**Palm-sized camera quadcopter: a toy drone for beginners**

**Who and why**
- Families and first-time pilots, from eight years up, who want to fly and film indoors.
- Cheap toy: cost decides between workable answers.
- 100,000 a year. We have our own tool room, press shop and assembly line, so tooling is welcome where it saves money per piece.

**What it does**
- Sends live 720p video to a phone, looking ahead and slightly down.
- Holds height and place when the sticks are let go.
- Flies for 9 minutes (0.15 h) on a charge, drawing 17 W in hover at 3.7 V.

**Limits**
- At most 180 x 180 mm and 55 mm high, with everything fitted.
- 70 g ready to fly.
- Dry rooms, 5 to 35 °C.

**Rough handling**
- Survives the motors being cut 0.5 m over a hard floor, landing on its feet.
- May drift into a flat wall at 0.5 m/s without the blades touching it.
- Meets toy safety standards EN 71-1 and EN IEC 62115. A jammed rotor must not overheat anything.

**Must fit**
- Our stock lithium polymer pouch cell: 3.7 V, 710 mAh, 46 x 20 x 10 mm, 15.7 g. It may swell by a tenth in thickness. It is charged outside the craft.

**Care at home**
- The battery is changed by hand, without tools, and cannot go in the wrong way.
- Parts that break in a crash round the rotors can be replaced at home.

**Look**
- A small creature with a face: white above, black below, red and orange accents, and lights that show in a dim room.
- Colours must not wear off.

## Design

Heights are measured from the seam between the two shells, which lies 26.5 mm over the floor.

**What flight and falls ask for**

1. **Lift.** Bought parts alone come to about 45 g, of which the motors are 4 x 5.65 = 22.6 g and the cell 15.7 g. Mouldings and board bring the craft to an estimated 80 g. I size for that, not for 70 g: 20 gf a rotor in hover.

2. **Landing.** A fall of 0.5 m brings 0.08 x 9.81 x 0.5 = 0.39 J. If feet and arms yield 4 mm as a spring, the peak is 2 x 0.39 / 0.004 = 196 N, or about 50 N a foot.

3. **Wall.** At 0.5 m/s the energy is 0.01 J. Stopped within 4.5 mm, that is a peak of 4.4 N on one corner.

**Rotors and the room round them**

4. **Propellers of 57.6 mm on motors 89 mm apart.** For a given lift, ideal power falls as the diameter grows. Propellers of 40 mm would make a handier craft but need 1.44 times the power, about 24 W. Filling the 180 mm limit at the same proportions would allow about 64 mm and save a tenth of the power, but adds arm and guard to a craft already too heavy. At 89 mm the blade discs clear the hull in plan by over 2 mm, so the hull stays out of their wash.

5. **Brushed coreless motors, 8.5 x 20 mm, in direct drive.** Hover takes an estimated 1.0 mN m at 21,500 rpm; the motor is rated for 1.1 mN m, with 3 mN m at peak. Full throttle takes about 1.6 mN m, so it is for bursts only. The cages' mass and lost thrust may use up the tenth in hand for hover, so the motor must be checked again with them. Gears would add four shafts and their bearings for torque that hover doesn't need. The motor's own bearings carry the rotor. Brushes wear, so the motor's life has to be tested.

6. **Nylon propellers pressed on.** The bore is 0.97 mm, +0/-0.06, on a 1.0 mm shaft, so at least 0.03 mm of interference. The hub stands 0.7 mm above the pod cap, so a fork can lift it off. Blades are 0.7 mm thick over most of their length. A pip marks the clockwise blades and arms.

7. **Guards only where a wall can reach.** Each rail covers 128 degrees on the outside, at blade height, 4.5 mm from the tips. Full rings would add roughly 3 g. A finger can still reach a blade from above or from the hull side. So each guard must become a cage that a child's finger cannot enter; its mass, lost thrust and way to the propeller have to be worked out. A wall can meet the rail right over one strut, which then takes nearly all of the 4.4 N. Where the strut's channel begins, 17 mm lower, that is 4.4 x 17 / 1.5 mm³ = 50 MPa, near the yield of moist nylon. The cage's struts must be stronger and stiffer.

**A body in two colours**

8. **Two ABS shells on a flat seam.** White above and black below come from the moulding, so no colour can wear off. Hull, arms and pods are one piece in each half. Separate arms would need joints where the bending is high. Walls are 1 mm, and 1.1 mm round the battery.

9. **Twelve pod hooks and four arm screws close it.** Each hook bends 0.3 mm over about 4 mm: 1.5 x 0.9 x 0.3 / 4.05² = 2.5 % strain, about where ABS yields. The hooks must be longer or thinner to bear a few closings. Combs in the upper arm bear on bulkheads in the lower one, so the halves resist sliding on each other.

10. **Landing loads bypass the motor.** The foot's shoulder bears on the sole of the pod. The arm is loaded hardest about 43 mm from the middle, where it is a tube of 7.8 x 7.2 mm. There 50 N at 22 mm gives about 39 MPa if the two halves act as one tube, close to the yield of ABS. The air slot nearer the pod sees about as much. The arm is the structure's weak spot. It must be thicker to carry the cages. A stiffer arm yields less than 4 mm, so the 50 N must then be worked out again.

11. **Motors held at both ends.** Four crush ribs, 0.1 mm proud, grip the can. A silicone cushion under it is squeezed by 0.3 mm and also carries the foot's lamp. The cushion may hold the seam open at the pod by the 0.15 mm of play in the hooks; a softer cushion or less play must cure that.

**A battery that fits one way**

12. **A drawer, not a hatch with a loose lead.** A loose lead must be folded away by a child and can be trapped. Here the cell and plug ride in the drawer, and the plug meets its socket as the drawer goes home. The roof of the bay stands 11.2 mm over the drawer's floor. The swollen cell takes 11 mm and the adhesive film under it 0.1 mm, so a roof at 11 mm would press on it. The cage that forms this roof is 0.8 mm thick, which leaves 0.4 mm free under the battery socket. Each side catch hooks 0.7 mm behind the mouth; with 10.7 mm of spring 1.1 mm thick, that is 1.0 % strain. Both must be pinched to open it.

13. **Four 10 A blades, two to a pole.** That carries 20 A, against about 10 A at full throttle and 16 A while all four motors spin up.

**Electronics, wires and air**

14. **One flight board, 26 x 50.5 x 0.8 mm, in FR4.** It carries gyro, barometer and radio. Firmware limits each motor to 4 A. For a jammed rotor, it stops all four if one stays for 0.2 s over a limit that falls in step with the throttle, from 3 A at full. The current of a rotor that stands still falls in the same step: 4 A at full throttle means 2 A at half. A fixed 3 A would let that one go on heating, but the limit there is 1.5 A. The current is read while the motor's switch is on. Tests must set the final figures, so that hover and spin-up don't trip it. Camera, Wi-Fi and optical-flow modules are bought.

15. **Plugs that cannot be swapped between functions.** Arm leads have four ways, video three, flow five. Each arm's motor and lamp leads stay in the upper shell; only the video and flow leads cross the seam, long enough to plug with the shells lying nose to nose.

16. **Air past the warm parts.** Slots under the nose and behind the dome serve the 1 W Wi-Fi module. A slot under each arm serves its motor.

**How it is made**

- Shells, window, faceplate, guards, propellers, feet, cage and drawer: injection moulded. At 100,000 a year the tools are shared over many pieces. Openings lean 3 degrees where mould halves shut on each other, which keeps slides out of the shells; the drawer needs one each side for its catch slits.
- ABS for shells, faceplate, cage and drawer; nylon for guards and propellers; tinted polycarbonate for window and feet.
- Flight board: etched, then fitted with its parts and soldered.
- Cushions: moulded silicone. Foam pieces: die cut with adhesive.
- Bought: motors, cell, connectors, modules, lamps, switch and nine 1.4 x 5 mm screws.

**How it goes together**

1. Stake the window into the upper shell; stick in the barometer foam; screw in the board.
2. Push in motors, then cushions with lamps; plug in the leads and press them into the combs.
3. Glue feet and flow module into the lower shell. Tape the Wi-Fi module to the cage and screw that down. Glue in faceplate and camera.
4. Plug in the two module leads, close the hooks, drive four screws from below.
5. Snap on guards, press on propellers, load the drawer and push it in.

At home, a small fork, still to be drawn, lifts the propellers off, and then the guards unclip. Motors need the shells opened.

**Check against the brief**

- Size: met without the cages, 160.4 x 160.4 x 49.3 mm. Their tops must fit into the 5.7 mm left below 55 mm.
- Mass 70 g: missed, about 80 g with guards. Full thrust is an estimated 30 to 35 gf a rotor, only 1.5 to 1.75 times the weight; to be tested.
- 17 W at 3.7 V: missed on estimate. Without the cages it is 4.5 A x 3.7 V = 16.7 W; even the 3 g of full rings would make it 16.7 x (83 / 80)^1.5 = 17.6 W.
- 9 minutes: missed on estimate. With a tenth of the charge kept back, 0.64 Ah / 4.5 A = 8.5 minutes, and at 17.6 W it is 8.1. For 70 g, mouldings and board would have to lose 10 of their 35 g, and the cages add more. Will you accept a heavier craft, more power and a shorter flight?
- Video, and holding height and place: to be tested. The lens looks 8 degrees down, as asked.
- Fall from 0.5 m: to be tested, with little margin in the arms.
- Wall at 0.5 m/s: to be tested. A strut that takes the whole bump comes near its yield, the rail may use up its 4.5 mm, and harder bumps will push it into the blades.
- 5 to 35 °C: to be tested, above all the warm motors in ABS pods.
- Toy safety standards: not met until the cages are in, and then to be tested.
- Jammed rotor: to be tested, with the limit that falls with the throttle.
- Stock cell: met only at nominal sizes. Swollen by a tenth and on its film, it takes 10 x 1.1 + 0.1 = 11.1 mm of the 11.2 mm in its bay. Tolerances of cell and mouldings can use up the rest; they must be added up and the roof raised to suit. Drawing the swollen cell out is to be tested.
- Battery by hand, one way only: one way only is met, as the plug stands 5.2 mm over the drawer and opens forward, so it can't go onto the blades upside down or back to front. Pulling the plug apart, at about 8 N, by catch tips that stand out 3.5 mm is to be tested. The cell is glued in, so a spare comes in its own drawer, and is charged in it outside the craft.
- Crash parts replaced at home: not yet met for guards and propellers, as the fork is missing from the model and the cages must leave it a way in; missed for the motors, which need a way out with the shells closed; missed for the feet, which are glued and must clip in instead; room for the clips beside the motor cushions has still to be found.
- Lasting colours and lights: met by coloured mouldings and four lamps. Red eyes over the camera make the face, and the feet are orange.
- 100,000 a year: not shown. Cavities, cycle times and assembly time have to be worked out, above all for 400,000 guards and as many feet.
- Cost: not costed; parts, tools and labour must be priced before release.

The model that follows does not have these changes yet. It can't be released until it has the cages, the arms to carry them, the better hooks, the cure for the seam at the pods, the bay roof raised to suit the tolerances, the fork, a way out for the motors and the feet that clip in. It also needs your answer on mass, power and flight time.

design.py (build123d, millimetres) builds the pieces and their assembly, and ends with product, the parts list, where each made piece names the folder of its shop programs. Its other words: bodies: what moves as one, the first standing still; joins: how the copies of a body hold; joints: a tree, each at 0 in the pose drawn; after: joints that move first; holds_by: the pair that keeps a setting, or hand, or load; stops: copies that meet at the end of a range; cables: drawn only; order: each copy with the way it comes from, and how far; show: about six seconds of the product at work; set: formed after fitting; comes_out: pulls right out; limbs: a latch, tab or flap that bends as part of its piece; yearly: how many are made in a year; spec: the ratings, loads, sizes and flows of such a product; drives: what moves each axis; tools: tool points with their payload; balances: it walks, flies, swims or balances; tolerances: datums, sizes and fits that matter, by piece. Part 1 of 2:

FILE: design.py
import functools
import math
from bisect import bisect
from itertools import accumulate

from build123d import *

# The nose points to -y. Heights are measured from the seam between the two shells; at a pod, +x points outward along the arm.

# Airframe
SEAM = 26.5  # over the floor
WALL, BAY_WALL = 1.0, 1.1  # the lower shell is thicker round the battery
UPPER, LOWER = 1, -1
GAP = 0.1  # between mouldings that fit together
MOTOR_XY = 44.5
REACH = MOTOR_XY * math.sqrt(2)
ARMS = {"front left": -45, "front right": -135, "rear right": 135, "rear left": 45}  # as the pilot names them
SPINS = {"front left": -1, "front right": 1, "rear right": -1, "rear left": 1}  # 1 is anticlockwise from above
NOSE, BROW_LEAN, FACE_TILT = -39.5, 3, 8
TAIL, TAIL_LEAN = 38, 1
HULL = [  # y, half width, height, depth, fullness above and below (2 is an ellipse), pinch of the crown
    (-40, 11.2, 3.9, 13.1, 4.4, 4.0, 0.05),
    (-37, 12.8, 5.5, 13.9, 3.6, 3.7, 0.05),
    (-33, 14.2, 7.4, 14.9, 3.1, 3.3, 0.06),
    (-27, 15.6, 9.7, 16.2, 2.8, 3.1, 0.08),
    (-20, 16.8, 11.9, 17.2, 2.6, 3.3, 0.12),
    (-12, 17.5, 13.8, 17.8, 2.4, 3.8, 0.17),
    (-4, 17.8, 15.1, 18.0, 2.3, 4.2, 0.22),
    (4, 17.8, 15.9, 18.0, 2.2, 4.5, 0.26),
    (12, 17.4, 15.9, 18.0, 2.2, 4.7, 0.28),
    (20, 16.7, 14.7, 18.0, 2.2, 4.8, 0.28),
    (27, 15.8, 12.4, 17.9, 2.3, 5.0, 0.26),
    (33, 14.8, 9.0, 17.8, 2.6, 5.2, 0.2),
    (38.5, 13.8, 4.6, 17.7, 3.2, 5.4, 0.1)]
ARM = [(8, 7.2, 7.2), (20, 6.2, 5.8), (32, 4.9, 4.6), (43, 3.9, 3.6), (53, 3.7, 3.5), (REACH, 3.7, 3.5)]  # distance from the middle, half width, half height
ROOT_BLEND, POD_BLEND, END_ROUND = 5.5, 5.5, 0.7
LUGS, LUG_W, LUG_H, WEB_T = [(12.8, -33), (16.7, 0)], 1.3, 1.0, 1.2  # they keep the two walls flush at the seam
DRAFT, LEAST_DRAFT, SHUT_OFF = 1, 0.6, 3  # the last on the edges of windows, where the halves of a mould shut on each other
COMBS, COMB_HALF, COMB_DEEP = (39, 46), 2.3, 1.2  # along each arm: they hold its leads, and key its two halves together
LEAD_D, LAMP_LEAD_D, MODULE_LEAD_D, LEAD_Z = 0.8, 0.4, 0.5, 0.9
INLETS, INLET_Y, OUTLETS, OUTLET_Y, GRILLE_L = (-9, -6.2, 6.2, 9), -26, (-6, -3, 0, 3, 6), 30.5, 7  # cooling air, in under the nose and out behind the dome
MARK_AT, MARK_D, MARK_H = 35, 1.6, 0.25  # a pip under each clockwise arm and blade tells the hands apart

# Pods
POD_R = 7.7
POD = [(7.3, -14), (7.45, -8), (POD_R, 0), (7.45, 8), (7.3, 14)]  # radius, height
POD_STEP, CAP_R, CAP_TOP, CAP_HOLE, CAP_SLIT = 8.5, 6.3, 12.5, 4.8, 0.5
SOLE, SOLE_TILT, SOLE_RING_R, SOLE_RING_H, SOLE_T = -11, 6, 6.8, 0.6, 0.9
LATCHES, GUARD_SWEEP = (-71, 0, 71), 3.5  # latches and guards are swept a little aft of the arms
FRAME_R, FRAME_W, FRAME_BAR, FRAME_TOP = 8.6, 4.2, 1.4, 5
WINDOW_W, NOTCH_W, NOTCH_H, HOOK_W, HOOK_BARB = 3.1, 2.7, 3.9, 2.4, 0.35
HOOK_T, HOOK_ROOT, HOOK_GAP_ARC, HOOK_CATCH = 0.9, -2.5, 37, 0.3  # a slot at each side frees the hook down to its root, behind the band of the guard
HOOK_ROOM = 0.15  # between its barb and the bar that it clicks over, with the seam shut
MOTOR_RIBS, RIB_T = (-125, -35, 35, 125), 1.0
MOTOR_D, MOTOR_L, SHAFT_D, SHAFT_OUT, MOTOR_NOSE = 8.5, 20, 1.0, 5, 3.0  # coreless motor 8.5 x 20
MOTOR_FACE = CAP_TOP - WALL - 0.3  # the can stops on four ledges, and air passes between them
MOTOR_REAR = MOTOR_FACE - MOTOR_L
RIB_GRIP, RIB_CRUSHED = 0.1, 0.04  # the motor ribs as moulded, and as the can leaves them
CUSHION_R, CUSHION_SKIRT, CUSHION_T, CUSHION_SQUEEZE = 5, 1.7, 1.2, 0.3  # rubber cap on the rear of the can
CUSHION_NOSE_R, CUSHION_TIP_R, CUSHION_WALL, WIRE_NOTCH_W, WIRE_NOTCH_Z = 3.8, 2.7, 0.7, 4.4, -11.8
SEATS, SEAT_R, SEAT_W = (-125, 0, 125), 4, 1.2  # three ribs of the cup carry the cushion and clock the foot
GLUE_GAP = 0.05
ARM_VENT, ARM_VENT_L, VENT_W = 51.5, 4, 1.6  # air from the cap passes the motor and leaves here

# Screws: 1.4 x 5 self-tapping
SCREW_D, SCREW_L, SCREW_HEAD_D, SCREW_HEAD_H = 1.4, 5, 2.7, 1.16
PILOT, CLEAR, BOSS_D, WELL_D = 1.1, 1.6, 3.0, 3.1
ARM_SCREW, ARM_SPIGOT, ARM_GRIP = 29, 1.2, 1.2  # from the middle; of the upper boss below the seam; of the lower shell under the head
ARM_SEAT = -ARM_SPIGOT - ARM_GRIP
PAST_BOSS = BOSS_D / 2 + LEAD_D + 0.07  # the leads pass so far beside the screw

# Red windows
EYE = [(4.9, -29.5), (11.1, -22.6), (11.5, -23.0), (11.5, -24.7), (8.7, -29.5), (5.6, -33.4), (4.9, -33.4)]
CRESCENT = [(7.8, -7.3), (7.2, -3.4), (5.8, -0.8), (3.8, 0.3), (2.0, 0.8), (0, 0.1)]
PANE = [(3, -29.5), (3.5, -34.8), (6.5, -34.8), (12.7, -26), (12.7, -21.4), (9.6, -21.4), (6.4, -24.6), (2.8, -24.6), (2.8, -8.6), (9, -8.6), (8.4, -2.4), (5, 2.2)]
LENS_SINK, PANE_T = 0.12, 1.1
STAKES = [(-26, 7.0), (-13, 10.9)]  # y, height of the pane's seat
STAKE_D, STAKE_HEAD_D, STAKE_HEAD_H = 1.6, 2.8, 0.6

# Faceplate, in its own plane, from the seam
FACE_HALF, FACE_CHIN_HALF, FACE_TOP, FACE_BOTTOM, FACE_CROWN = 9.85, 9.1, 2.6, -12.2, 0.7
FACE_CORNER, FACE_CHIN_CORNER = 2.1, 4.2
FACE_SINK, FACE_T, FLANGE_W, FLANGE_T, CAMERA_WALL = 0.1, 1.45, 0.6, 1.1, 1.25
FACE_FILLET = 0.55  # in the inside corners of its back
LENS_AT, RING_R, BEZEL_R, LENS_HOLE = -5.5, 4.7, 3.35, 1.8
BEZEL_NOTCH_W, BEZEL_NOTCH_DEEP = 2.6, 0.35
GROOVES, GROOVE_PITCH, GROOVE_W, GROOVE_DEEP = range(-4, 6), 1.37, 0.6, 0.35
FACE_RIB_X, FACE_BACK = 4, -WALL - GLUE_GAP - FLANGE_T
CAMERA_W, CAMERA_T, BARREL_D, BARREL_L = 8, 2.8, 6.5, 2  # 8 x 8 camera module

# Guards
GUARD_ARC, GUARD_T, GUARD_HOLE_R = 234, 0.9, 4
SKIRT_R, SKIRT_FOOT = 7.45, 9.5
SNAP_ROOM = 0.25  # between the band and the frames that it clicks under, with the cap seated
BAND_R, BAND_T, BAND_TOP, BAND_FOOT, LEG_R = 8.25, 0.95, -SNAP_ROOM, -2, 7.8
GUARD_GRIP = 0.04  # legs and collar are this much tight on the pod
STRUT_ANGLE, STRUT_W, STRUT_H, STRUT_Z, STRUT_KNEE, STRUT_SLOPE, STRUT_BEND = 42, 3, 2.2, -0.5, 23.3, 60, 8
CHANNEL_W, CHANNEL_DEEP, CHANNEL_FROM, CHANNEL_TOP = 1.3, 1.35, 24, 15.6  # the struts are solid from the band to the knee
STRUT_FLARE, FLARE_R = 1.6, 11.5
LEG_W, END_LEG_ANGLE, END_LEG_W, FIN_R = 2.8, 103, 3.9, 9.4
BRACE_R, BRACE_W = 15.9, 2.2
RAIL_ARC, RAIL_IN, RAIL_OUT, RAIL_Z, RAIL_H = 128, 33.3, 35.7, 17.2, 3
CORE_W, RAIL_CORE_H, RAIL_LAND = 1.05, 2.1, 4  # brace and rail are cored from below, but for so many degrees each side of a strut

# Propellers
HUB_R, SPINNER_R, SPINNER_Z = 1.92, 2.08, 20.7
HUB_FOOT = CAP_TOP + 0.7  # a fork gets under the hub to lift it off
HUB_BORE, HUB_BAND = 0.97, [-0.06, 0]  # press fit on the 1 mm shaft, still tight when the nylon has swollen
BLADE = [  # radius, leading edge and trailing edge (across, height), thickness
    (1.0, 1.3, 20.5, -1.3, 18.2, 1.0),
    (4.0, 1.9, 20.6, -2.3, 18.2, 0.8),
    (8.0, 2.7, 20.7, -3.5, 18.2, 0.7),
    (13.0, 3.2, 20.6, -4.3, 18.3, 0.7),
    (18.0, 3.2, 20.4, -4.5, 18.5, 0.7),
    (22.0, 3.0, 20.2, -4.2, 18.8, 0.7),
    (25.3, 2.6, 20.0, -3.3, 19.0, 0.7),
    (27.4, 2.0, 19.9, -2.1, 19.2, 0.7),
    (28.4, 1.3, 19.8, -1.1, 19.4, 0.65),
    (28.8, 0.6, 19.7, -0.3, 19.5, 0.6)]
AEROFOIL = [(0.1, 0.9), (0.3, 1), (0.55, 1), (0.8, 0.88)]  # share of the chord, share of the thickness
BLADE_EDGE, CAMBER = 0.25, 0.06  # cambered plates, as thin as nylon fills
BLADE_ANGLES = {"front left": 50, "front right": 130, "rear right": 42, "rear left": 150}

# Feet
FOOT = [(-7.5, 0, 5.85), (-9.5, 0, 5.8), (-11.5, 0.02, 5.72), (-13.5, 0.25, 5.44), (-16, 0.8, 4.8), (-19.5, 1.45, 4.0), (-23, 1.95, 2.95), (-25.2, 2.2, 2.0), (-SEAM, 2.3, 1.0)]  # height, lean outward, radius
FOOT_HOLLOW = [(-9.5, 0, 4.23), (-11.5, 0, 4.2), (-13.5, 0.1, 4.05), (-16, 0.7, 3.48), (-19.5, 1.38, 2.7), (-23, 1.95, 1.72), (-25.1, 2.2, 0.75)]
FOOT_HOLE_R, SPIGOT_TOP = 5.25, -10.2
LAMP_D, LAMP_RIM_D, LAMP_RIM_T, LAMP_LEG, LAMP_PITCH, LAMP_Z = 3, 3.8, 1, 4, 2.5, -13.6  # 3 mm LED
CUSHION_FLOOR = LAMP_Z - LAMP_RIM_T

# Battery bay: the door is a drawer that carries the cell and its plug
CELL_W, CELL_L, CELL_H, CELL_FRONT, CELL_FLOOR, CELL_STRIP, CELL_LEAD_D = 20, 46, 10, -16, -14.6, 4, 1.3
CELL_REAR = CELL_FRONT + CELL_L
PAD_W, PAD_H, PAD_T, PAD_X, FOAM_SQUEEZE = 6.5, 7, 2, 5.45, 0.3
BAY_FRONT, BAY_REAR = CELL_FRONT - PAD_T * (1 - FOAM_SQUEEZE), CELL_REAR + PAD_T * (1 - FOAM_SQUEEZE)
CAGE_ROOF = CELL_FLOOR + 1.1 * CELL_H + 0.2  # the pouch may swell by a tenth, and lies on 0.1 mm of adhesive film
CAGE_T, CAGE_FRONT, CAGE_REAR, EAR_D, FENCE_H = 0.8, -19.5, 30.5, 3.9, 1.0
CAGE_WINDOW_Y, CAGE_WINDOW_W, CAGE_WINDOW_L = 16.25, 17, 23.5
DECK = CAGE_ROOF + CAGE_T
CAGE_SCREWS, CAGE_PEGS = ([(x, y) for x in (-13.3, 13.3)] for y in (-7, 17))
VENTS, VENT_L, RAIL_X, STOP_TOP = [-12, -8, -4, 0, 9, 13, 17, 21, 25, 29], 9, 6, -9
TRAY_T, TRAY_HALF, TRAY_CORNER, TRAY_WAIST, DOOR_PLAY = 1.1, 11.3, 3.4, -12, 0.2
TRAY_FOOT, TRAY_TOP, TRAY_FRONT = CELL_FLOOR - TRAY_T, CAGE_ROOF - DOOR_PLAY, BAY_FRONT - TRAY_T
TRAY_WINDOWS, TRAY_WINDOW_W, TRAY_WINDOW_L = (-4.5, 18.5), 10, 20
DOOR_HALF, DOOR_Y, DOOR_T, DOOR_HEAD, DOOR_TRAVEL = 8.9, 36.6, 1.0, 1.6, 57
FINGER_ROOT, FINGER_TIP, FINGER_SLIT, FINGER_SLOT_X, FINGER_BEND = 26, 41.5, 1, 9.4, 5.6
FINGER_FOOT, SIDE_END = TRAY_WAIST + FINGER_SLIT, DOOR_Y + DOOR_T  # the low sides run on under the catches, and carry the tail with the plug
BARB_Y, BARB_H, BARB_L, BARB_FOOT = 36.7, 1.3, 3.2, -9.5
MOUTH_HALF, MOUTH_SILL = 12.2, -15.8
BLADES, BLADE_T, BLADE_H, BLADE_L = (-3.75, -1.25, 1.25, 3.75), 0.4, 2.8, 3.8  # blade battery connector, 2.5 pitch
SOCKET_W, SOCKET_L, SOCKET_H, SOCKET_FACE = 11.5, 3.5, 5.5, 28.7
PLUG_H, PLUG_FACE, PLUG_EAR, PLUG_EAR_T = 3.6, 28.9, 1.0, 1.1
PLUG_Z, CHEEK_X = DOOR_HEAD - PLUG_H / 2, SOCKET_W / 2 + GAP
HEAD_HALF = CHEEK_X + DOOR_T

# Electronics
BOARD_HALF, BOARD_FRONT, BOARD_REAR, BOARD_Z, BOARD_T, BOARD_CORNER = 13, -21.5, 29, 3.3, 0.8, 3  # so low that the frame of the switch clears the dome
BOARD_TOP = BOARD_Z + BOARD_T
BOARD_SCREWS = [(-10.8, 1.5), (10.8, 1.5), (0, 23.2)]
BOARD_REST = (11.3, -16)  # two ribs back the board where its plugs are pushed in
ARM_SOCKET, VIDEO_SOCKET, FLOW_SOCKET = (9.3, 10.2), (-4.2, -18.3), (3.6, -18.3)  # under the board; the first is mirrored to each arm
WAY_PITCH, ARM_WAYS, VIDEO_WAYS, FLOW_WAYS = 1.2, 4, 3, 5  # Pico-EZmate; each pin-out has its own number of ways, so that no lead latches in a wrong socket
HEADER_END, HEADER_BACK, HEADER_MOUTH, HEADER_H, HEADER_WALL, HEADER_FLOOR, MATED_H, PLUG_GRIP = 1.5, -2, 2.5, 1.4, 0.5, 0.3, 1.55, 0.06
BATTERY_PINS = [(x, SOCKET_FACE - 2) for x in BLADES]
AERIAL_PAD, AERIAL_Z = (-9.5, -17.5), BOARD_Z - 2
BAROMETER, BAROMETER_H, FOAM_W, FOAM_T, FOAM_CORNER = (-7.4, 18.2), 0.95, 4, 1.5, 0.5
FOAM_SEAT = BOARD_TOP + BAROMETER_H + FOAM_T * (1 - FOAM_SQUEEZE)
SWITCH_AT, SWITCH_L, SWITCH_W, SWITCH_H, SWITCH_PITCH = (8.8, 20), 8.5, 3.7, 3.5, 2.5
LEVER_L, LEVER_W, LEVER_H, SWITCH_TRAVEL = 2, 1.5, 4, 2
RECESS_X, RECESS_L, RECESS_Z = 6.6, 8.4, 10.3
WIFI_W, WIFI_L, WIFI_Y, MODULE_T = 18, 28, -10, 0.8
TAPE_W, TAPE_L, TAPE_T, TAPE_X = 4, 14, 0.5, 6.5  # air passes under the module between the strips
FLOW_Y, FLOW_SEAT, FLOW_BARREL_D, FLOW_BLOCK, FLOW_BLOCK_H = -24, -13.4, 4.5, 6, 1.4


def tan(degrees):
    return math.tan(math.radians(degrees))


def polar(r, degrees):
    return r * math.cos(math.radians(degrees)), r * math.sin(math.radians(degrees))


PODS = [Rot(0, 0, a) * Pos(REACH, 0, 0) for a in ARMS.values()]
GUARDS = [pod * Rot(0, 0, math.copysign(GUARD_SWEEP, pod.position.X)) for pod in PODS]
FACE = Plane(origin=(0, NOSE, 0), x_dir=(1, 0, 0), z_dir=(0, -1, -tan(FACE_TILT)))
BROW_SEAT, CHIN_SEAT = (FACE.from_local_coords((0, v, FACE_BACK)).Y for v in (FACE_TOP - FLANGE_T, FACE_BOTTOM - FLANGE_W))  # ribs wedge the faceplate here
TAB_INNER, TAB_OUTER = HEAD_HALF + 3 * DOOR_PLAY + GAP, MOUTH_HALF + CAGE_ROOF * tan(SHUT_OFF) - DOOR_PLAY - GAP  # the tabs in the mouth, at their lower end
ARM_LINES = [Rot(0, 0, a) for a in ARMS.values()]
ARM_SCREWS = [polar(ARM_SCREW, a) for a in ARMS.values()]
UP = (Align.CENTER, Align.CENTER, Align.MIN)
DOWN = (Align.CENTER, Align.CENTER, Align.MAX)


def turned(profile, arc=360, middle=180):
    """A profile of (radius, height) revolved about z through an arc."""
    with BuildPart() as ring:
        with BuildSketch(Plane.XZ.rotated((0, 0, middle - arc / 2))):
            Polygon(*profile, align=None)
        revolve(axis=Axis.Z, revolution_arc=arc)
    return ring.part


def hull_section(side, y, half, height, depth, full_above, full_below, pinch):
    """A smooth oval across the hull, widest at the seam. It begins and ends on the far side from the half that is wanted."""
    quarters = []
    for high, n, lean in ((-depth, full_below, 0.05), (height, full_above, pinch)):
        rises = [(math.sin(t) ** (2 / n), abs(math.cos(t)) ** (2 / n)) for t in (k * math.pi / 800 for k in range(401))]
        fine = [Vector(half * out * (1 - lean * up * up), y, high * up) for up, out in rises]
        run = [0, *accumulate((b - a).length for a, b in zip(fine, fine[1:]))]
        spots = [(bisect(run, s := run[-1] * k / 8) - 1, s) for k in range(8)]
        quarters.append([fine[i] + (fine[i + 1] - fine[i]) * ((s - run[i]) / (run[i + 1] - run[i])) for i, s in spots] + [Vector(0, y, high)])
    flank = (quarters[0][::-1] + quarters[1][1:])[::side]
    points = flank + [Vector(-p.X, y, p.Z) for p in flank[-2:0:-1]]
    return Face(Wire([Edge.make_spline(points, periodic=True, parameters=list(range(len(points) + 1)))]))


@functools.cache
def hull(inset=0.0, side=UPPER):
    """The central body, so far inside its skin."""
    sections = []
    for k, row in enumerate(HULL):
        a, b = HULL[max(k - 1, 0)], HULL[min(k + 1, len(HULL) - 1)]
        deep = inset * BAY_WALL / WALL if side == LOWER and row[0] > FLOW_Y else inset
        sizes = [row[i] - deep * math.hypot(1, (b[i] - a[i]) / (b[0] - a[0])) for i in (1, 2, 3)]
        sections.append(hull_section(side, row[0], *sizes, *row[4:]))
    with BuildPart() as body:
        loft(sections)
        with BuildSketch(Plane.YZ) as ends:
            Polygon((NOSE + inset + 20 * tan(BROW_LEAN), 20), (NOSE + inset, 0), (NOSE + inset + 20 * tan(FACE_TILT), -20),
                    (TAIL - inset - 20 * tan(TAIL_LEAN), -20), (TAIL - inset, 0), (TAIL - inset - 20 * tan(TAIL_LEAN), 20), align=None)
            fillet(ends.vertices().filter_by_position(Axis.Y, -1, 1), 12)
        extrude(amount=20, both=True, mode=Mode.INTERSECT)
        if not inset:
            fillet([e for e in body.edges() if e.geom_type != GeomType.LINE and abs(e.center().Y) > TAIL - 2], END_ROUND)
    return body.part


def sole_plane(lift=0.0):
    """The slanted underside of a pod."""
    return Plane(origin=(0, 0, SOLE + lift), x_dir=(1, 0, tan(SOLE_TILT)), z_dir=(-tan(SOLE_TILT), 0, 1))


def limb(inset, side):
    """One arm with its motor pod on the origin, so far inside the skin."""
    with BuildPart() as arm:
        for x, wide, high in ARM:
            with BuildSketch(Plane.YZ.offset(x - REACH)):
                with BuildLine():
                    Spline(*[((wide - inset) * math.sin(t), (inset - high) * side * math.cos(t)) for t in (k * math.pi / 6 for k in range(12))], periodic=True)
                make_face()
        loft()
        with BuildSketch(Plane.XZ):
            with BuildLine():
                flank = Spline(*[(r - inset, z) for r, z in POD])
                Polyline(flank @ 1, (0, POD[-1][1]), (0, POD[0][1]), flank @ 0)
            make_face()
        revolve(axis=Axis.Z)
        neck = [e for e in arm.edges() if -9 < e.center().X < -5 and abs(e.center().Z) < 4 and e.bounding_box().size.Z > 1]
        fillet(neck, POD_BLEND + inset)
        with Locations((0, 0, POD_STEP - inset)):
            Cylinder(2 * POD_R, 10, align=UP, mode=Mode.SUBTRACT)
            Cone(CAP_R - inset, CAP_R - inset - 0.15, CAP_TOP - POD_STEP, align=UP)
        with Locations(sole_plane(inset * SOLE_T)):
            Cylinder(2 * POD_R, 10, align=DOWN, mode=Mode.SUBTRACT)
        if not inset:
            fillet(arm.edges().group_by(Axis.Z)[-1], 0.5)
            with Locations(sole_plane()):
                Cone(SOLE_RING_R - 0.25, SOLE_RING_R, SOLE_RING_H, align=DOWN)
    return arm.part


@functools.cache
def airframe(inset, side):
    """Hull, arms and pods blended into one body: its upper or lower half, so far inside the skin."""
    with BuildPart() as frame:
        add(hull(inset, side))
        with Locations(*PODS):
            add(limb(inset, side))
        roots = [e for e in frame.edges() if 10 < abs(e.center().X) < 22 and abs(e.center().Y) < 28 and e.bounding_box().size.Z > 3]
        fillet(roots, ROOT_BLEND + inset)
        split(bisect_by=Plane.XY, keep=Keep.TOP if side == UPPER else Keep.BOTTOM)
    return frame.part


def mirrored(half):
    """An outline from its +x half."""
    return [*half, *[(-x, y) for x, y, *_ in half[::-1] if x]]


def face_outline(grow=0.0):
    """The rounded trapezoid of the faceplate."""
    top, bottom = FACE_TOP + grow, FACE_BOTTOM - grow
    brow, chin = (FACE_HALF + grow, top - FACE_CROWN), (FACE_CHIN_HALF + grow, bottom + 0.2)
    with BuildSketch() as outline:
        with BuildLine():
            ThreePointArc(brow, (0, top), (-brow[0], brow[1]))
            Line((-brow[0], brow[1]), (-chin[0], chin[1]))
            ThreePointArc((-chin[0], chin[1]), (0, bottom), chin)
            Line(chin, brow)
        make_face()
        fillet(outline.vertices().sort_by(Axis.Y)[-2:], FACE_CORNER + grow)
        fillet(outline.vertices().sort_by(Axis.Y)[:2], FACE_CHIN_CORNER + grow)
    return outline.sketch


def window_outlines(grow=0.0):
    """Two eyes and the crescent, seen from above."""
    with BuildSketch() as windows:
        Polygon(*EYE[::-1], align=None)
        offset(amount=grow + 0.05)
        mirror(about=Plane.YZ)
        with BuildLine():
            root = (CRESCENT[0][0] + grow, CRESCENT[0][1] - grow)
            arch = Spline(*mirrored([root, *[Vector(p) + Vector(p[0], p[1] - root[1]).normalized() * grow for p in CRESCENT[1:]]]))
            Line(arch @ 1, arch @ 0)
        make_face()
    return windows.sketch


def mouth_outline(grow=0.0):
    """The opening at the tail that the drawer passes, up to the seam, seen from behind."""
    half, sill = MOUTH_HALF + grow, MOUTH_SILL - grow
    with BuildSketch() as outline:
        Polygon(*mirrored([(half + sill * tan(SHUT_OFF), sill), (half, 0)]), align=None)
        fillet(outline.vertices().group_by(Axis.Y)[0], TRAY_CORNER + GAP + grow)
    return outline.sketch


def shelled(outside, hollow):
    """A half shell: its skin, the faces of its hollow, and the rim between them on the seam."""
    on_seam = [[f for f in part.faces().filter_by(Plane.XY) if abs(f.center().Z) < 1e-4] for part in (outside, hollow)]
    rim = on_seam[0][0].cut(*on_seam[1])
    return Solid(Shell([*rim.faces(), *[f for part, flats in zip((outside, hollow), on_seam) for f in part.faces() if f not in flats]]))


def post(z0, z1, d):
    """A drafted boss, d across at its free end z0."""
    with BuildPart() as boss:
        with Locations(Plane(origin=(0, 0, z0), x_dir=(0, 1, 0), z_dir=(0, 0, z1 - z0))):
            Cone(d / 2, d / 2 + abs(z1 - z0) * tan(DRAFT), abs(z1 - z0), align=UP)
    return boss.part


def rib(x0, x1, y0, y1, z0, z1, draft=DRAFT, draft_x=None):
    """A drafted rib, x0 to x1 and y0 to y1 at its free end z0. Its faces at x0 and x1 may have a draft of their own."""
    with BuildPart() as web:
        for z in (z0, z1):
            with BuildSketch(Plane.XY.offset(z)):
                with Locations(((x0 + x1) / 2, (y0 + y1) / 2)):
                    Rectangle(abs(x1 - x0) + 2 * abs(z - z0) * tan(draft_x or draft), abs(y1 - y0) + 2 * abs(z - z0) * tan(draft))
        loft()
    return web.part


def pilot_hole(depth):
    """The cored hole for a self-tapping screw, along +z, with its lead-in."""
    return turned([(0, -0.1), (CLEAR / 2, -0.1), (CLEAR / 2, 0), (PILOT / 2, 0.4), (PILOT / 2, 3.3), (PILOT / 2 - 0.1, depth), (0, depth)])


def motor_rib(proud):
    """A crush rib that grips the motor can, with a lead-in and a ledge for its face."""
    grip, land, ledge = MOTOR_D / 2 - proud, CAP_TOP - WALL - 2.7, CAP_HOLE / 2 + 0.5
    with BuildPart() as web:
        with BuildSketch(Plane.XZ):
            Polygon((grip + 0.5, 0), (POD_R, 0), (POD_R, CAP_TOP), (ledge, CAP_TOP), (ledge, MOTOR_FACE), (grip, MOTOR_FACE), (grip, land), (grip + (land - 1) * tan(LEAST_DRAFT), 1), align=None)
        extrude(amount=RIB_T, both=True)
        add(rib(0, POD_R, -RIB_T / 2, RIB_T / 2, 0, CAP_TOP), mode=Mode.INTERSECT)
    return web.part


def pod_key():
    """The end of a motor rib below the seam: it centres the cup, and keeps the halves of the arm from sliding."""
    inner, outer = MOTOR_D / 2 + 0.5, POD_R - WALL - GAP
    with BuildPart() as key:
        with BuildSketch(Plane.XZ):
            Polygon((inner, 0), (inner + 0.2, -COMB_DEEP - 0.4), (outer - 0.4, -COMB_DEEP - 0.4), (outer, -COMB_DEEP), (outer, 0), align=None)
        extrude(amount=RIB_T / 2, both=True)
    return key.part


def comb(at, slot, end, z0, z1):
    """Two cheeks across an arm that lies along +x, from slot to end on either side."""
    return [rib(at - WEB_T / 2, at + WEB_T / 2, side * slot, side * end, z0, z1) for side in (-1, 1)]


def pod_tab(profile, width, z0, z1, draft=DRAFT):
    """A piece of a ring round a pod, on +x; it is width across at z0 and drafted toward z1."""
    with BuildPart() as tab:
        add(turned(profile, 60, 0))
        add(rib(0, 2 * POD_R, -width / 2, width / 2, z0, z1, draft), mode=Mode.INTERSECT)
    return tab.part


def latch_notch(head=POD_R - 0.05):
    """The room for a hook in the wall of a pod; it opens into a window over the bar of the frame, out to the radius head at its top."""
    bar = POD_R + HOOK_BARB - HOOK_CATCH
    return pod_tab([(POD_R - 2, -1), (bar, -1), (bar, FRAME_BAR), (head, NOTCH_H), (POD_R - 2, NOTCH_H)], NOTCH_W, NOTCH_H, -1, SHUT_OFF)


def latch_frame():
    """The raised frame that a hook of the lower shell snaps into."""
    top = FRAME_TOP + 1
    with BuildPart() as frame:
        add(pod_tab([(POD_R - 0.7, 0), (FRAME_R, 0), (FRAME_R - 0.1, NOTCH_H - 0.6), (POD_R - 0.7, FRAME_TOP + 0.5)], FRAME_W, top, 0))
        window = [(POD_R - 0.2, FRAME_BAR), (FRAME_R + 1, FRAME_BAR), (FRAME_R + 1, top), (POD_R - 1, top), (POD_R - 1, FRAME_BAR + 1)]
        add(pod_tab(window, WINDOW_W, FRAME_BAR, top), mode=Mode.SUBTRACT)
    return frame.part


LATCH_PLACES = [guard * Rot(0, 0, a) for guard in GUARDS for a in LATCHES]


def cap_slit():
    """The slit in the cap of a pod, on the side of the arm."""
    with BuildPart() as slit:
        add(rib(-CAP_R - 0.5, WALL + GAP - CAP_R, -CAP_SLIT / 2, CAP_SLIT / 2, POD_STEP + 0.2, CAP_TOP + 0.5, draft_x=SHUT_OFF))
    return slit.part


def plug_gate(grow=0.0):
    """The notch in the tail of the upper shell that the battery plug passes."""
    half = HEAD_HALF + DOOR_PLAY + GAP + grow
    return rib(-half, half, DOOR_Y - 0.3, TAIL + 0.3, DOOR_HEAD + DOOR_PLAY + grow, -0.1, SHUT_OFF)


def mouth_tabs(rear, top):
    """Two tabs close the upper corners of the mouth, and keep the drawer down."""
    return [rib(side * TAB_INNER, side * TAB_OUTER, DOOR_Y, rear, CAGE_ROOF, top, draft_x=SHUT_OFF) for side in (-1, 1)]


def switch_recess(grow=0.0):
    """Room for a fingertip round the switch lever."""
    reach = RECESS_L / 2 + grow
    return rib(RECESS_X - grow, 16, SWITCH_AT[1] - reach, SWITCH_AT[1] + reach, RECESS_Z - grow, 18)


def make_upper_shell(fitted=True):
    with BuildPart() as fittings:  # all that stands in the hollow
        with Locations(*ARM_SCREWS):
            add(post(-ARM_SPIGOT, 8, BOSS_D))
        with Locations(*ARM_LINES):
            add(comb(ARM_SCREW, PAST_BOSS + LEAD_D + 0.04, 6, -1, 6))
            add([cheek for at in COMBS for cheek in comb(at, LEAD_D + 0.04, 6, -COMB_DEEP, 6)])
        add(mouth_tabs(TAIL + 1, 8))
        with Locations(*[guard * Rot(0, 0, a) for guard in GUARDS for a in MOTOR_RIBS]):
            add(motor_rib(RIB_CRUSHED if fitted else RIB_GRIP))
        with Locations(*BOARD_SCREWS):
            add(post(BOARD_TOP, 18, BOSS_D))
        with Locations(BAROMETER):  # a cross carries the foam
            add([rib(-a / 2, a / 2, -b / 2, b / 2, FOAM_SEAT, 18) for a, b in ((FOAM_W, RIB_T), (RIB_T, FOAM_W))])
        add(switch_recess(WALL))
        for y, seat in STAKES:  # pegs for the red window, headed with a hot iron
            with Locations((0, y, seat)):
                add(post(0 if fitted else -STAKE_HEAD_H * (STAKE_HEAD_D / STAKE_D) ** 2, 8, STAKE_D))
                if fitted:
                    Cylinder(STAKE_HEAD_D / 2, STAKE_HEAD_H, align=DOWN)
        for side in (-1, 1):
            x, y = BOARD_SCREWS[1]
            add(rib(side * (x + 1), side * 18, y - RIB_T / 2, y + RIB_T / 2, BOARD_TOP + 0.5, 16))
            x, y = BOARD_REST
            add(rib(side * x, side * 18, y - RIB_T / 2, y + RIB_T / 2, BOARD_TOP, 16))
            add(rib(side * FACE_RIB_X - RIB_T / 2, side * FACE_RIB_X + RIB_T / 2, BROW_SEAT, NOSE + 4, 0.8, 8))
    with BuildPart() as rim:  # all that reaches below the seam
        add(mouth_tabs(TAIL + 1, 0))
        split(bisect_by=Plane(origin=(0, TAIL + 0.05, 0), z_dir=(0, -1, -tan(TAIL_LEAN))))
        with Locations(*ARM_SCREWS):
            add(post(-ARM_SPIGOT, 0, BOSS_D))
        with Locations(*ARM_LINES):
            add([cheek for at in COMBS for cheek in comb(at, LEAD_D + 0.04, COMB_HALF, -COMB_DEEP, 0)])
        with Locations(*[guard * Rot(0, 0, a) for guard in GUARDS for a in MOTOR_RIBS]):
            add(pod_key())
    with BuildPart() as hollow:
        add(airframe(WALL, UPPER))
        add(fittings.part, mode=Mode.SUBTRACT)
    with BuildPart() as openings:
        with Locations(*LATCH_PLACES):
            add(latch_notch())
        with Locations(*PODS):
            with Locations((0, 0, CAP_TOP)):
                Cylinder(CAP_HOLE / 2, 2 * WALL + 0.2)
            add(cap_slit())
        extrude(Pos(0, 0, 5) * window_outlines(), amount=15, dir=(0, 0, 1))
        extrude(FACE.offset(1) * face_outline(GAP), amount=2.9, dir=-FACE.z_dir)
        with BuildSketch(Plane.XY.offset(BOARD_TOP)):
            with Locations(SWITCH_AT):
                RectangleRounded(LEVER_W + 1, LEVER_L + SWITCH_TRAVEL + 1, 0.6)
        extrude(amount=12)
        add(switch_recess())
        add(plug_gate())
        with BuildSketch(Plane.XY.offset(BOARD_TOP)):
            with Locations(*[(x, OUTLET_Y) for x in OUTLETS]):
                SlotOverall(GRILLE_L, VENT_W, rotation=90)
        extrude(amount=10)
        with Locations(*[(x, y, -ARM_SPIGOT) for x, y in ARM_SCREWS]):
            add(pilot_hole(SCREW_L - ARM_GRIP + 0.6))
        for (x, y), spare in zip(BOARD_SCREWS, (1.3, 1.3, 4.1)):  # the tall boss is cored up to the wall
            with Locations((x, y, BOARD_TOP)):
                add(pilot_hole(SCREW_L - BOARD_T + spare))
    with BuildPart() as skin:
        add(airframe(0, UPPER))
        with Locations(*LATCH_PLACES):
            add(latch_frame())
    with BuildPart() as shell:
        add(shelled(skin.part, hollow.part))
        add(rim.part)
        add(openings.part, mode=Mode.SUBTRACT)
    return shell.part


def hook_slots():
    """The gap in the wall of a cup that a hook stands in. Its sides are square to the wall, and lean."""
    inner, outer, half = POD_R - 1.5, POD_R + 0.3, HOOK_GAP_ARC / 2
    with BuildPart() as gap:
        for z in (HOOK_ROOT, 0.1):
            with BuildSketch(Plane.XY.offset(z)):
                with Locations(((HOOK_ROOT - z) * tan(SHUT_OFF) / math.sin(math.radians(half)), 0)):
                    Polygon((0, 0), polar(2 * POD_R, -half), polar(2 * POD_R, half), align=None)
        loft()
        add(turned([(inner, HOOK_ROOT), (outer, HOOK_ROOT), (outer + 0.2, 0.1), (inner, 0.1)], 60, 0), mode=Mode.INTERSECT)
    return gap.part


def pod_hook():
    """A tapered spring in the wall of a pod cup. It is pressed in through its window to part the shells."""
    root, top, barb = POD_R - 0.05, NOTCH_H - 0.2, POD_R + HOOK_BARB
    profile = [(root - HOOK_T, HOOK_ROOT), (root, HOOK_ROOT), (POD_R, FRAME_BAR + HOOK_ROOM), (barb, FRAME_BAR + HOOK_ROOM), (barb, FRAME_BAR + 0.7), (POD_R - 0.1, top), (POD_R - 0.75, top)]
    return pod_tab(profile, HOOK_W, NOTCH_H, HOOK_ROOT, SHUT_OFF)


def cushion_seat():
    """A rib in a pod cup, along +x: its ledge carries the cushion, and its edge centres it."""
    ledge, top, edge = MOTOR_REAR - CUSHION_T + CUSHION_SQUEEZE, MOTOR_REAR + CUSHION_SKIRT, POD_R - 0.8
    with BuildPart() as web:
        with BuildSketch(Plane.XZ):
            Polygon((SEAT_R, SOLE - 2), (SOLE_RING_R - 0.5, SOLE - 2), (SOLE_RING_R - 0.5, SOLE + 0.4), (edge, ledge), (edge, top), (CUSHION_R + 0.6, top),
                    (CUSHION_R, top - 1), (CUSHION_R - 0.03, ledge), (SEAT_R, ledge), align=None)
        extrude(amount=SEAT_W / 2, both=True)
    return web.part


def make_lower_shell():
    with BuildPart() as fittings:  # all that stands in the hollow
        with Locations(*ARM_SCREWS):
            add(post(-0.3, -8, WELL_D + 1.8))
        with Locations(*ARM_LINES):  # in a landing each comb of the upper shell bears on a bulkhead, and the arm bends as one tube
            add([rib(face, face + RIB_T, -6, 6, -GAP, -6) for face in (at + WEB_T / 2 + GLUE_GAP for at in COMBS)])
        with Locations(*CAGE_SCREWS):
            add(post(CAGE_ROOF, -19, BOSS_D))
        with Locations(*CAGE_PEGS):
            add(post(DECK + 0.3, -19, CLEAR - 3 * GLUE_GAP))
        for x, y in CAGE_PEGS:  # the cage lies on these ribs, and they guide the drawer
            add(rib(x - BOSS_D / 2, x + BOSS_D / 2, y - WEB_T / 2, y + WEB_T / 2, CAGE_ROOF, -19, LEAST_DRAFT))
        for x, y in CAGE_SCREWS + CAGE_PEGS:
            add(rib(x, math.copysign(17, x), y - RIB_T / 2, y + RIB_T / 2, CAGE_ROOF - 1.5, -18, LEAST_DRAFT))
        with Locations((0, FLOW_Y)):
            add(post(FLOW_SEAT, -19, FLOW_BARREL_D + 2 * WEB_T))
        stop = TRAY_FRONT - (STOP_TOP - TRAY_FOOT) * tan(LEAST_DRAFT)
        for side in (-1, 1):
            add(rib(side * RAIL_X - WEB_T / 2, side * RAIL_X + WEB_T / 2, CELL_FRONT, DOOR_Y - 2, TRAY_FOOT, -19))  # the drawer slides on it
            add(rib(side * (RAIL_X + 0.5), side * (RAIL_X + 0.5 + WEB_T), stop - 3, stop, STOP_TOP, -19, LEAST_DRAFT))  # and stops on it
            add(rib(side * (FLOW_BLOCK / 2 + GAP), side * (FLOW_BLOCK / 2 + GAP + WEB_T), FLOW_Y - 1.5, FLOW_Y + 1.5, FLOW_SEAT + 1.2, -18))  # clocks the flow module
            add(rib(side * FACE_RIB_X - WEB_T / 2, side * FACE_RIB_X + WEB_T / 2, CHIN_SEAT - 0.02, NOSE + 6.5, FACE_BOTTOM + 0.8, -16))
            add([rib(side * (x - LUG_W), side * 19, y - WEB_T / 2, y + WEB_T / 2, LUG_H, -18) for x, y in LUGS])
    with BuildPart() as hollow:
        add(airframe(WALL, LOWER))
        add(fittings.part, mode=Mode.SUBTRACT)
    with BuildPart() as seats:
        with Locations(*[Rot(0, 0, a) for a in SEATS]):
            add(cushion_seat())
        split(bisect_by=sole_plane(-SOLE_RING_H), keep=Keep.TOP)
    with BuildPart() as rim:
        add([rib(side * (x - LUG_W), side * x, y - WEB_T / 2, y + WEB_T / 2, LUG_H, 0) for x, y in LUGS for side in (-1, 1)])
        with Locations(*LATCH_PLACES):
            add(pod_hook())
        with Locations(*PODS):
            add(seats.part)
        skin = next(a + (b - a) * (MARK_AT - r) / (s - r) for (r, _, a), (s, _, b) in zip(ARM, ARM[1:]) if r <= MARK_AT < s)
        with Locations(*[(*polar(MARK_AT, a), -skin - MARK_H) for arm, a in ARMS.items() if SPINS[arm] < 0]):
            Cone(MARK_D / 2 - 0.2, MARK_D / 2, 0.7, align=UP)
    with BuildPart() as openings:
        with Locations(*[pod * Pos(0, 0, SOLE) for pod in PODS]):
            Cylinder(FOOT_HOLE_R, 6)
        with Locations(*LATCH_PLACES):
            add(hook_slots())
        extrude(FACE.offset(1) * face_outline(GAP), amount=2.4, dir=-FACE.z_dir)
        extrude(Plane.XZ.offset(0.5 - DOOR_Y) * mouth_outline(), amount=4, dir=(0, 1, 0))
        with Locations(*[(x, y, ARM_SEAT) for x, y in ARM_SCREWS]):
            Cylinder(CLEAR / 2, 2 * ARM_GRIP + 1)
            Cone(WELL_D / 2 + 0.1, WELL_D / 2, 6, align=DOWN)
            with Locations((0, 0, ARM_GRIP)):  # the upper boss nests here
                Cone(BOSS_D / 2 + 0.05, BOSS_D / 2 + 0.2, ARM_SPIGOT, align=UP)
        with Locations(*[Pos(x, y, CAGE_ROOF) * Rot(180, 0, 0) for x, y in CAGE_SCREWS]):
            add(pilot_hole(SCREW_L + 4))
        with Locations((0, FLOW_Y, FLOW_SEAT)):
            Cone(FLOW_BARREL_D / 2, FLOW_BARREL_D / 2 + GAP, 5, align=DOWN)
            Cone(FLOW_BARREL_D / 2, FLOW_BARREL_D / 2 + 0.3, 0.3, align=DOWN)
        with BuildSketch(Plane.XY.offset(-20)):  # vents under the battery and the nose
            with Locations(*[(0, y) for y in VENTS]):
                SlotOverall(VENT_L, VENT_W)
            with Locations(*[(x, INLET_Y) for x in INLETS]):
                SlotOverall(GRILLE_L, VENT_W, rotation=90)
        extrude(amount=8)
        with BuildSketch(Plane.XY.offset(-1.5)):
            with PolarLocations(ARM_VENT, 4, 45):
                SlotOverall(ARM_VENT_L, VENT_W)
        extrude(amount=-5)
    with BuildPart() as shell:
        add(shelled(airframe(0, LOWER), hollow.part))
        add(openings.part, mode=Mode.SUBTRACT)
        add(rim.part)
    return shell.part


def make_red_window():
    with BuildPart() as lenses:
        add(hull(LENS_SINK))
        extrude(window_outlines(-GAP), amount=20, dir=(0, 0, 1), mode=Mode.INTERSECT)
    with BuildPart() as pane:
        with BuildSketch() as plan:
            Polygon(*mirrored(PANE), align=None)
            fillet(plan.vertices(), 1)
        extrude(amount=20)
        add(hull(WALL + 0.05), mode=Mode.INTERSECT)
        add(lenses.part)
        add(hull(WALL + 0.05 + PANE_T), mode=Mode.SUBTRACT)
        for y, seat in STAKES:
            with Locations((0, y, seat)):
                Cylinder(STAKE_HEAD_D / 2 + 0.3, 1.45, align=UP)
                Cylinder(STAKE_D / 2 + GAP, 8, mode=Mode.SUBTRACT)
    return pane.part


def make_faceplate():
    front, back = -FACE_SINK, -FACE_SINK - FACE_T
    with BuildPart() as grooves:
        with BuildSketch(Plane.XY.offset(front)):
            with Locations(*[(0, LENS_AT + k * GROOVE_PITCH) for k in GROOVES]):
                Rectangle(2 * FACE_HALF, GROOVE_W)
            add(face_outline(-0.4), mode=Mode.INTERSECT)
            with Locations((0, LENS_AT)):
                Circle(RING_R, mode=Mode.SUBTRACT)
                Circle(BEZEL_R)
                Circle(BEZEL_R - GROOVE_W, mode=Mode.SUBTRACT)
                Rectangle(BEZEL_NOTCH_W, 2 * (BEZEL_R - GROOVE_W))
                Circle(BEZEL_R - GROOVE_W - BEZEL_NOTCH_DEEP, mode=Mode.SUBTRACT)
        extrude(amount=GROOVE_DEEP, both=True)
    socket_w = CAMERA_W + 2 * CAMERA_WALL
    with BuildPart() as recess:  # between the flange and the socket, which joins it at the chin
        with BuildSketch(Plane.XY.offset(back)) as floor:
            add(face_outline(-FLANGE_T))
            with Locations((0, LENS_AT + socket_w / 2)):
                RectangleRounded(socket_w, 2 * socket_w, 0.8, align=(Align.CENTER, Align.MAX), mode=Mode.SUBTRACT)
            fillet(floor.vertices().group_by(Axis.Y)[0], FACE_FILLET + GAP)
        extrude(amount=-FLANGE_T)
        fillet(recess.edges().group_by(Axis.Z)[-1], FACE_FILLET)
    with BuildPart() as pocket:  # for the 8 x 8 camera module
        with BuildSketch(Plane.XY.offset(back)):
            with Locations((0, LENS_AT)):
                Rectangle(CAMERA_W + 2 * GLUE_GAP, CAMERA_W + 2 * GLUE_GAP)
        extrude(amount=-6, taper=-LEAST_DRAFT)
        fillet(pocket.edges().group_by(Axis.Z)[-1], FACE_FILLET)
    with BuildPart() as plate:
        with BuildSketch(Plane.XY.offset(back)):
            add(face_outline())
        extrude(amount=FACE_T)
        fillet(plate.edges().group_by(Axis.Z)[-1], 0.25)
        add(grooves.part, mode=Mode.SUBTRACT)
        with BuildSketch(Plane.XY.offset(FACE_BACK + FLANGE_T)):  # flange behind the chin
            add(face_outline(FLANGE_W))
            with Locations((0, -0.4)):
                Rectangle(30, 10, align=(Align.CENTER, Align.MIN), mode=Mode.SUBTRACT)
            add(face_outline())
        extrude(amount=-FLANGE_T)
        add(recess.part, mode=Mode.SUBTRACT)
        with BuildSketch(Plane.XY.offset(FACE_BACK)):  # socket for the camera
            with Locations((0, LENS_AT)):
                RectangleRounded(socket_w, socket_w, 0.8)
        extrude(amount=back - BARREL_L - CAMERA_T + 1 - FACE_BACK, taper=DRAFT)
        with BuildSketch(Plane.YZ):  # a cove at its root on the chin
            with Locations((LENS_AT - socket_w / 2 - FACE_FILLET + 0.02, FACE_BACK - FACE_FILLET)):
                Rectangle(2 * FACE_FILLET, FACE_FILLET, align=(Align.MIN, Align.MIN))
                Circle(FACE_FILLET, mode=Mode.SUBTRACT)
        extrude(amount=socket_w / 2 - 1, both=True)
        add(pocket.part, mode=Mode.SUBTRACT)
        chamfer(plate.faces().sort_by(Axis.Z)[0].inner_wires()[0].edges(), 0.3)
        with Locations((0, LENS_AT, back)):
            Cone(LENS_HOLE / 2, LENS_HOLE / 2 + 0.15, FACE_T, align=UP, mode=Mode.SUBTRACT)
    return plate.part


def strut_section(width):
    """A rounded bar whose sides bulge a little, for draft."""
    half, high = width / 2, STRUT_H / 2
    with BuildSketch() as bar:
        with BuildLine():
            right = ThreePointArc((half - 0.15, -high), (half, 0), (half - 0.15, high))
            left = ThreePointArc((0.15 - half, high), (-half, 0), (0.15 - half, -high))
            Line(right @ 1, left @ 0)
            Line(left @ 1, right @ 0)
        make_face()
        fillet(bar.vertices(), 0.35)
    return bar.sketch


def along_strut(section, start, top):
    """A section swept outward from the radius start, round the knee, and up to the height top."""
    with BuildPart() as bar:
        with BuildLine(Plane.XZ) as path:
            FilletPolyline((start, STRUT_Z), (STRUT_KNEE, STRUT_Z), (STRUT_KNEE + (top - STRUT_Z) / tan(STRUT_SLOPE), top), radius=STRUT_BEND)
        with BuildSketch(Plane.YZ.offset(start)):
            with Locations((0, STRUT_Z)):
                add(section)
        sweep(path=path.wire())
    return bar.part


def strut_channel():
    """The groove along the underside of a strut."""
    with BuildSketch() as groove:
        Polygon(*mirrored([(CHANNEL_W / 2 + 0.1, -STRUT_H), (CHANNEL_W / 2 - 0.08, CHANNEL_DEEP - STRUT_H / 2)]), align=None)
        fillet(groove.vertices().group_by(Axis.Y)[-1], 0.25)
    with BuildPart() as channel:
        add(along_strut(groove.sketch, BRACE_R, CHANNEL_TOP))
        split(bisect_by=Plane.YZ.offset(CHANNEL_FROM))
    return channel.part

def guard_strut():
    with BuildPart() as strut:
        add(along_strut(strut_section(STRUT_W), BAND_R + 0.5, RAIL_Z + 1.5))
        with BuildSketch(Plane.XY.offset(BAND_TOP - GAP)):  # its root flares into the band
            with BuildLine():
                root, side = BAND_R + 0.05, STRUT_W / 2 - 0.25
                flare = RadiusArc((root, side + STRUT_FLARE), (FLARE_R, side), -2 * STRUT_FLARE - 0.8)
                Polyline(flare @ 1, (FLARE_R, 0), (root + 0.5, 0), flare @ 0)
            make_face()
            mirror(about=Plane.XZ)
        extrude(amount=STRUT_H / 2, dir=(0, 0, -1))
    return strut.part


def guard_leg(width, crown):
    """A leg along +x from the band up to the cap, which presses on the flank of the pod; crown is the outline of its top."""
    flank = [(POD[3][0] + 0.02 - GUARD_GRIP, POD[3][1]), (POD_R - 0.02 - GUARD_GRIP, 2), (POD_R - 0.01, 0)]
    with BuildPart() as leg:
        with BuildSketch(Plane.YZ):
            Polygon(*mirrored([(width / 2, BAND_FOOT), (width / 2 - 0.15, CAP_TOP + GUARD_T)]), align=None)
        extrude(amount=12)
        add(turned([*flank, (LEG_R, BAND_FOOT + 0.5), (BAND_R + 0.3, BAND_FOOT), *crown, (SKIRT_R - 0.4, SKIRT_FOOT), (SKIRT_R - 0.08, SKIRT_FOOT)], 60, 0), mode=Mode.INTERSECT)
    return leg.part


def guard_cores():
    """The grooves in the underside of the brace, and of the rail between the struts and beyond each."""
    def groove(radius, foot, deep):
        return [(radius + x, foot + z) for x, z in mirrored([(CORE_W / 2, 0), (CORE_W / 2 - GAP, deep)])]

    inner, tip = STRUT_ANGLE + RAIL_LAND, RAIL_ARC / 2 - RAIL_LAND / 2
    rail = groove((RAIL_IN + RAIL_OUT) / 2, RAIL_Z, RAIL_CORE_H)
    return [turned(groove(BRACE_R, STRUT_Z - STRUT_H / 2, CHANNEL_DEEP), 2 * (STRUT_ANGLE - 2 * RAIL_LAND), 0), turned(rail, 2 * (STRUT_ANGLE - RAIL_LAND), 0),
            *[turned(rail, tip - inner, side * (tip + inner) / 2) for side in (-1, 1)]]


def make_guard():
    outer, top = BAND_R + BAND_T, CAP_TOP + GUARD_T
    with BuildPart() as guard:
        with BuildSketch(Plane.XZ.rotated((0, 0, -GUARD_ARC / 2))) as collar:  # cap over the pod, and the band that snaps under its frames
            Polygon((GUARD_HOLE_R, CAP_TOP), (CAP_R - 0.15 - GUARD_GRIP, CAP_TOP), (CAP_R - 0.04 - GUARD_GRIP, SKIRT_FOOT + 1), (CAP_R + 0.35, SKIRT_FOOT), (SKIRT_R, SKIRT_FOOT),
                    (SKIRT_R - 0.1, top), (GUARD_HOLE_R, top), align=None)
            fillet(collar.vertices().group_by(Axis.Y)[-1], 0.4)
            Polygon((BAND_R + 0.3, BAND_FOOT), (outer, BAND_FOOT), (outer, BAND_TOP), (BAND_R, BAND_TOP), (BAND_R, BAND_FOOT + 0.5), align=None)
        revolve(axis=Axis.Z, revolution_arc=GUARD_ARC)
        with Locations(Rot(0, 0, STRUT_ANGLE), Rot(0, 0, -STRUT_ANGLE)):
            add(guard_leg(LEG_W, [(outer, BAND_TOP), (outer - 0.35, SKIRT_FOOT - 0.1), (outer - 0.6, SKIRT_FOOT + 0.6), (outer - 1.1, SKIRT_FOOT + 1), (SKIRT_R - 0.4, SKIRT_FOOT + 1)]))
            add(guard_strut())
        with Locations(Rot(0, 0, END_LEG_ANGLE), Rot(0, 0, -END_LEG_ANGLE)):
            add(guard_leg(END_LEG_W, [(outer, BAND_TOP), (outer - 0.4, SKIRT_FOOT + 0.2), (outer - 0.8, SKIRT_FOOT + 0.7), (SKIRT_R - 0.4, SKIRT_FOOT + 0.7)]))
        with Locations(Rot(0, 0, GUARD_ARC / 2), Rot(0, 0, -GUARD_ARC / 2)):  # a fin stiffens each end
            add(guard_leg(1.1, [(FIN_R, BAND_FOOT), (FIN_R - 0.3, SKIRT_FOOT + 0.7), (SKIRT_R - 0.4, top - 0.1)]))
        with BuildSketch(Plane.XZ.rotated((0, 0, -STRUT_ANGLE))):
            with Locations((BRACE_R, STRUT_Z)):
                add(strut_section(BRACE_W))
            scale(by=0.95, about=(BRACE_R, STRUT_Z, 0))
        revolve(axis=Axis.Z, revolution_arc=2 * STRUT_ANGLE)
        with BuildSketch(Plane.XZ.rotated((0, 0, -RAIL_ARC / 2))) as rail:
            Polygon((RAIL_IN, RAIL_Z), (RAIL_OUT, RAIL_Z), (RAIL_OUT - 0.1, RAIL_Z + 0.55 * RAIL_H), (RAIL_OUT - 0.8, RAIL_Z + RAIL_H), (RAIL_IN + 0.15, RAIL_Z + RAIL_H), align=None)
            fillet(rail.vertices().sort_by(Axis.Y)[2:], 0.5)
        revolve(axis=Axis.Z, revolution_arc=RAIL_ARC)
        with Locations(Rot(0, 0, STRUT_ANGLE), Rot(0, 0, -STRUT_ANGLE)):
            add(strut_channel(), mode=Mode.SUBTRACT)
        add(guard_cores(), mode=Mode.SUBTRACT)
    return guard.part


def camber_line(row):
    """Leading edge, middle and trailing edge of a blade section."""
    _, lead_y, lead_z, trail_y, trail_z, _ = row
    return (lead_y, lead_z), ((lead_y + trail_y) / 2, (lead_z + trail_z) / 2 + CAMBER * (lead_y - trail_y)), (trail_y, trail_z)


def make_propeller_anticlockwise():
    with BuildPart() as blade:
        for row in BLADE:
            lead, middle, trail = map(Vector, camber_line(row))
            stations = [(0, BLADE_EDGE), *[(u, share * row[-1]) for u, share in AEROFOIL], (1, BLADE_EDGE)]
            mean = [(lead + (trail - lead) * u + (middle - (lead + trail) / 2) * 4 * u * (1 - u), Vector(0, thick / 2)) for u, thick in stations]
            with BuildSketch(Plane.YZ.offset(row[0])):
                with BuildLine():
                    back, face = Spline(*[p + h for p, h in mean]), Spline(*[p - h for p, h in mean])
                    Line(back @ 0, face @ 0)
                    Line(back @ 1, face @ 1)
                make_face()
        loft()
    with BuildPart() as propeller:
        add(turned([(0, HUB_FOOT), (HUB_R - 0.08, HUB_FOOT), (HUB_R, RAIL_Z), (HUB_R, SPINNER_Z), (0, SPINNER_Z)], 360, 270))
        with Locations((0, 0, SPINNER_Z)):
            Sphere(SPINNER_R, rotation=(0, 0, 90))
        with PolarLocations(0, 2):
            add(blade.part)
        bore, floor = HUB_BORE / 2, MOTOR_FACE + SHAFT_OUT  # it is pushed on until the shaft meets the floor
        add(turned([(0, HUB_FOOT), (bore + 0.3, HUB_FOOT), (bore, HUB_FOOT + 0.3), (bore, floor), (0, floor)]), mode=Mode.SUBTRACT)
    return propeller.part


def make_propeller_clockwise():
    with BuildPart() as propeller:
        add(mirror(make_propeller_anticlockwise(), about=Plane.XZ, mode=Mode.PRIVATE))
        radius, (_, (across, height), _) = BLADE[1][0], camber_line(BLADE[1])
        with Locations((radius, -across, height), (-radius, across, height)):  # the pips
            Cone(MARK_D / 2 - 0.4, MARK_D / 2 - 0.25, BLADE[1][-1] / 2 + 2 * MARK_H, align=DOWN)
    return propeller.part


def claw(rows):
    """The body of a foot, or its hollow."""
    with BuildPart() as cone:
        for z, lean, r in rows:
            with BuildSketch(Plane.XY.offset(z)):
                with Locations((lean, 0)):
                    Circle(r)
        loft()
    return cone.part


def make_foot():
    with BuildPart() as foot:
        add(claw(FOOT))
        split(bisect_by=sole_plane(-SOLE_RING_H), keep=Keep.BOTTOM)  # this shoulder takes a landing into the sole of the pod
        with BuildSketch(Plane.XY.offset(SPIGOT_TOP)):  # two tongues enter the sole between its ribs
            Circle(FOOT_HOLE_R - GLUE_GAP)
            Polygon((0, 0), polar(12, SEATS[2]), polar(12, SEATS[0]), align=None, mode=Mode.SUBTRACT)
            with Locations(*[Rot(0, 0, a) for a in SEATS]):
                Rectangle(FOOT_HOLE_R + 1, SEAT_W + 2 * GAP, align=(Align.MIN, Align.CENTER), mode=Mode.SUBTRACT)
        extrude(amount=2.4, dir=(0, 0, -1))
        chamfer([e for e in foot.edges().group_by(Axis.Z)[-1] if e.geom_type == GeomType.CIRCLE], 0.3)
        add(claw(FOOT_HOLLOW), mode=Mode.SUBTRACT)
    return foot.part


def wire_notch():
    """Where the leads of motor and lamp leave the cushion for the arm."""
    with BuildPart() as notch:
        with Locations((-1, 0, WIRE_NOTCH_Z)):
            Box(CUSHION_R, WIRE_NOTCH_W, MOTOR_REAR - WIRE_NOTCH_Z, align=(Align.MAX, Align.CENTER, Align.MIN))
    return notch.part


def make_motor_cushion():  # it holds the can up against its ledges, guards the leads from its rim, and carries the lamp
    top, base, bore, lamp = MOTOR_REAR + CUSHION_SKIRT, MOTOR_REAR - CUSHION_T, MOTOR_D / 2 - 0.04, LAMP_D / 2 - 0.04
    with BuildPart() as cushion:
        with BuildSketch(Plane.XZ):
            Polygon((CUSHION_R, top), (CUSHION_R, base), (CUSHION_NOSE_R, base), (CUSHION_TIP_R, CUSHION_FLOOR - 1), (lamp, CUSHION_FLOOR - 1), (lamp, CUSHION_FLOOR),
                    (CUSHION_TIP_R + 0.15 - CUSHION_WALL, CUSHION_FLOOR), (CUSHION_NOSE_R + 0.25 - CUSHION_WALL, MOTOR_REAR), (bore, MOTOR_REAR), (bore, top - 0.3), (bore + 0.3, top), align=None)
        revolve(axis=Axis.Z)
        add(wire_notch(), mode=Mode.SUBTRACT)
    return cushion.part
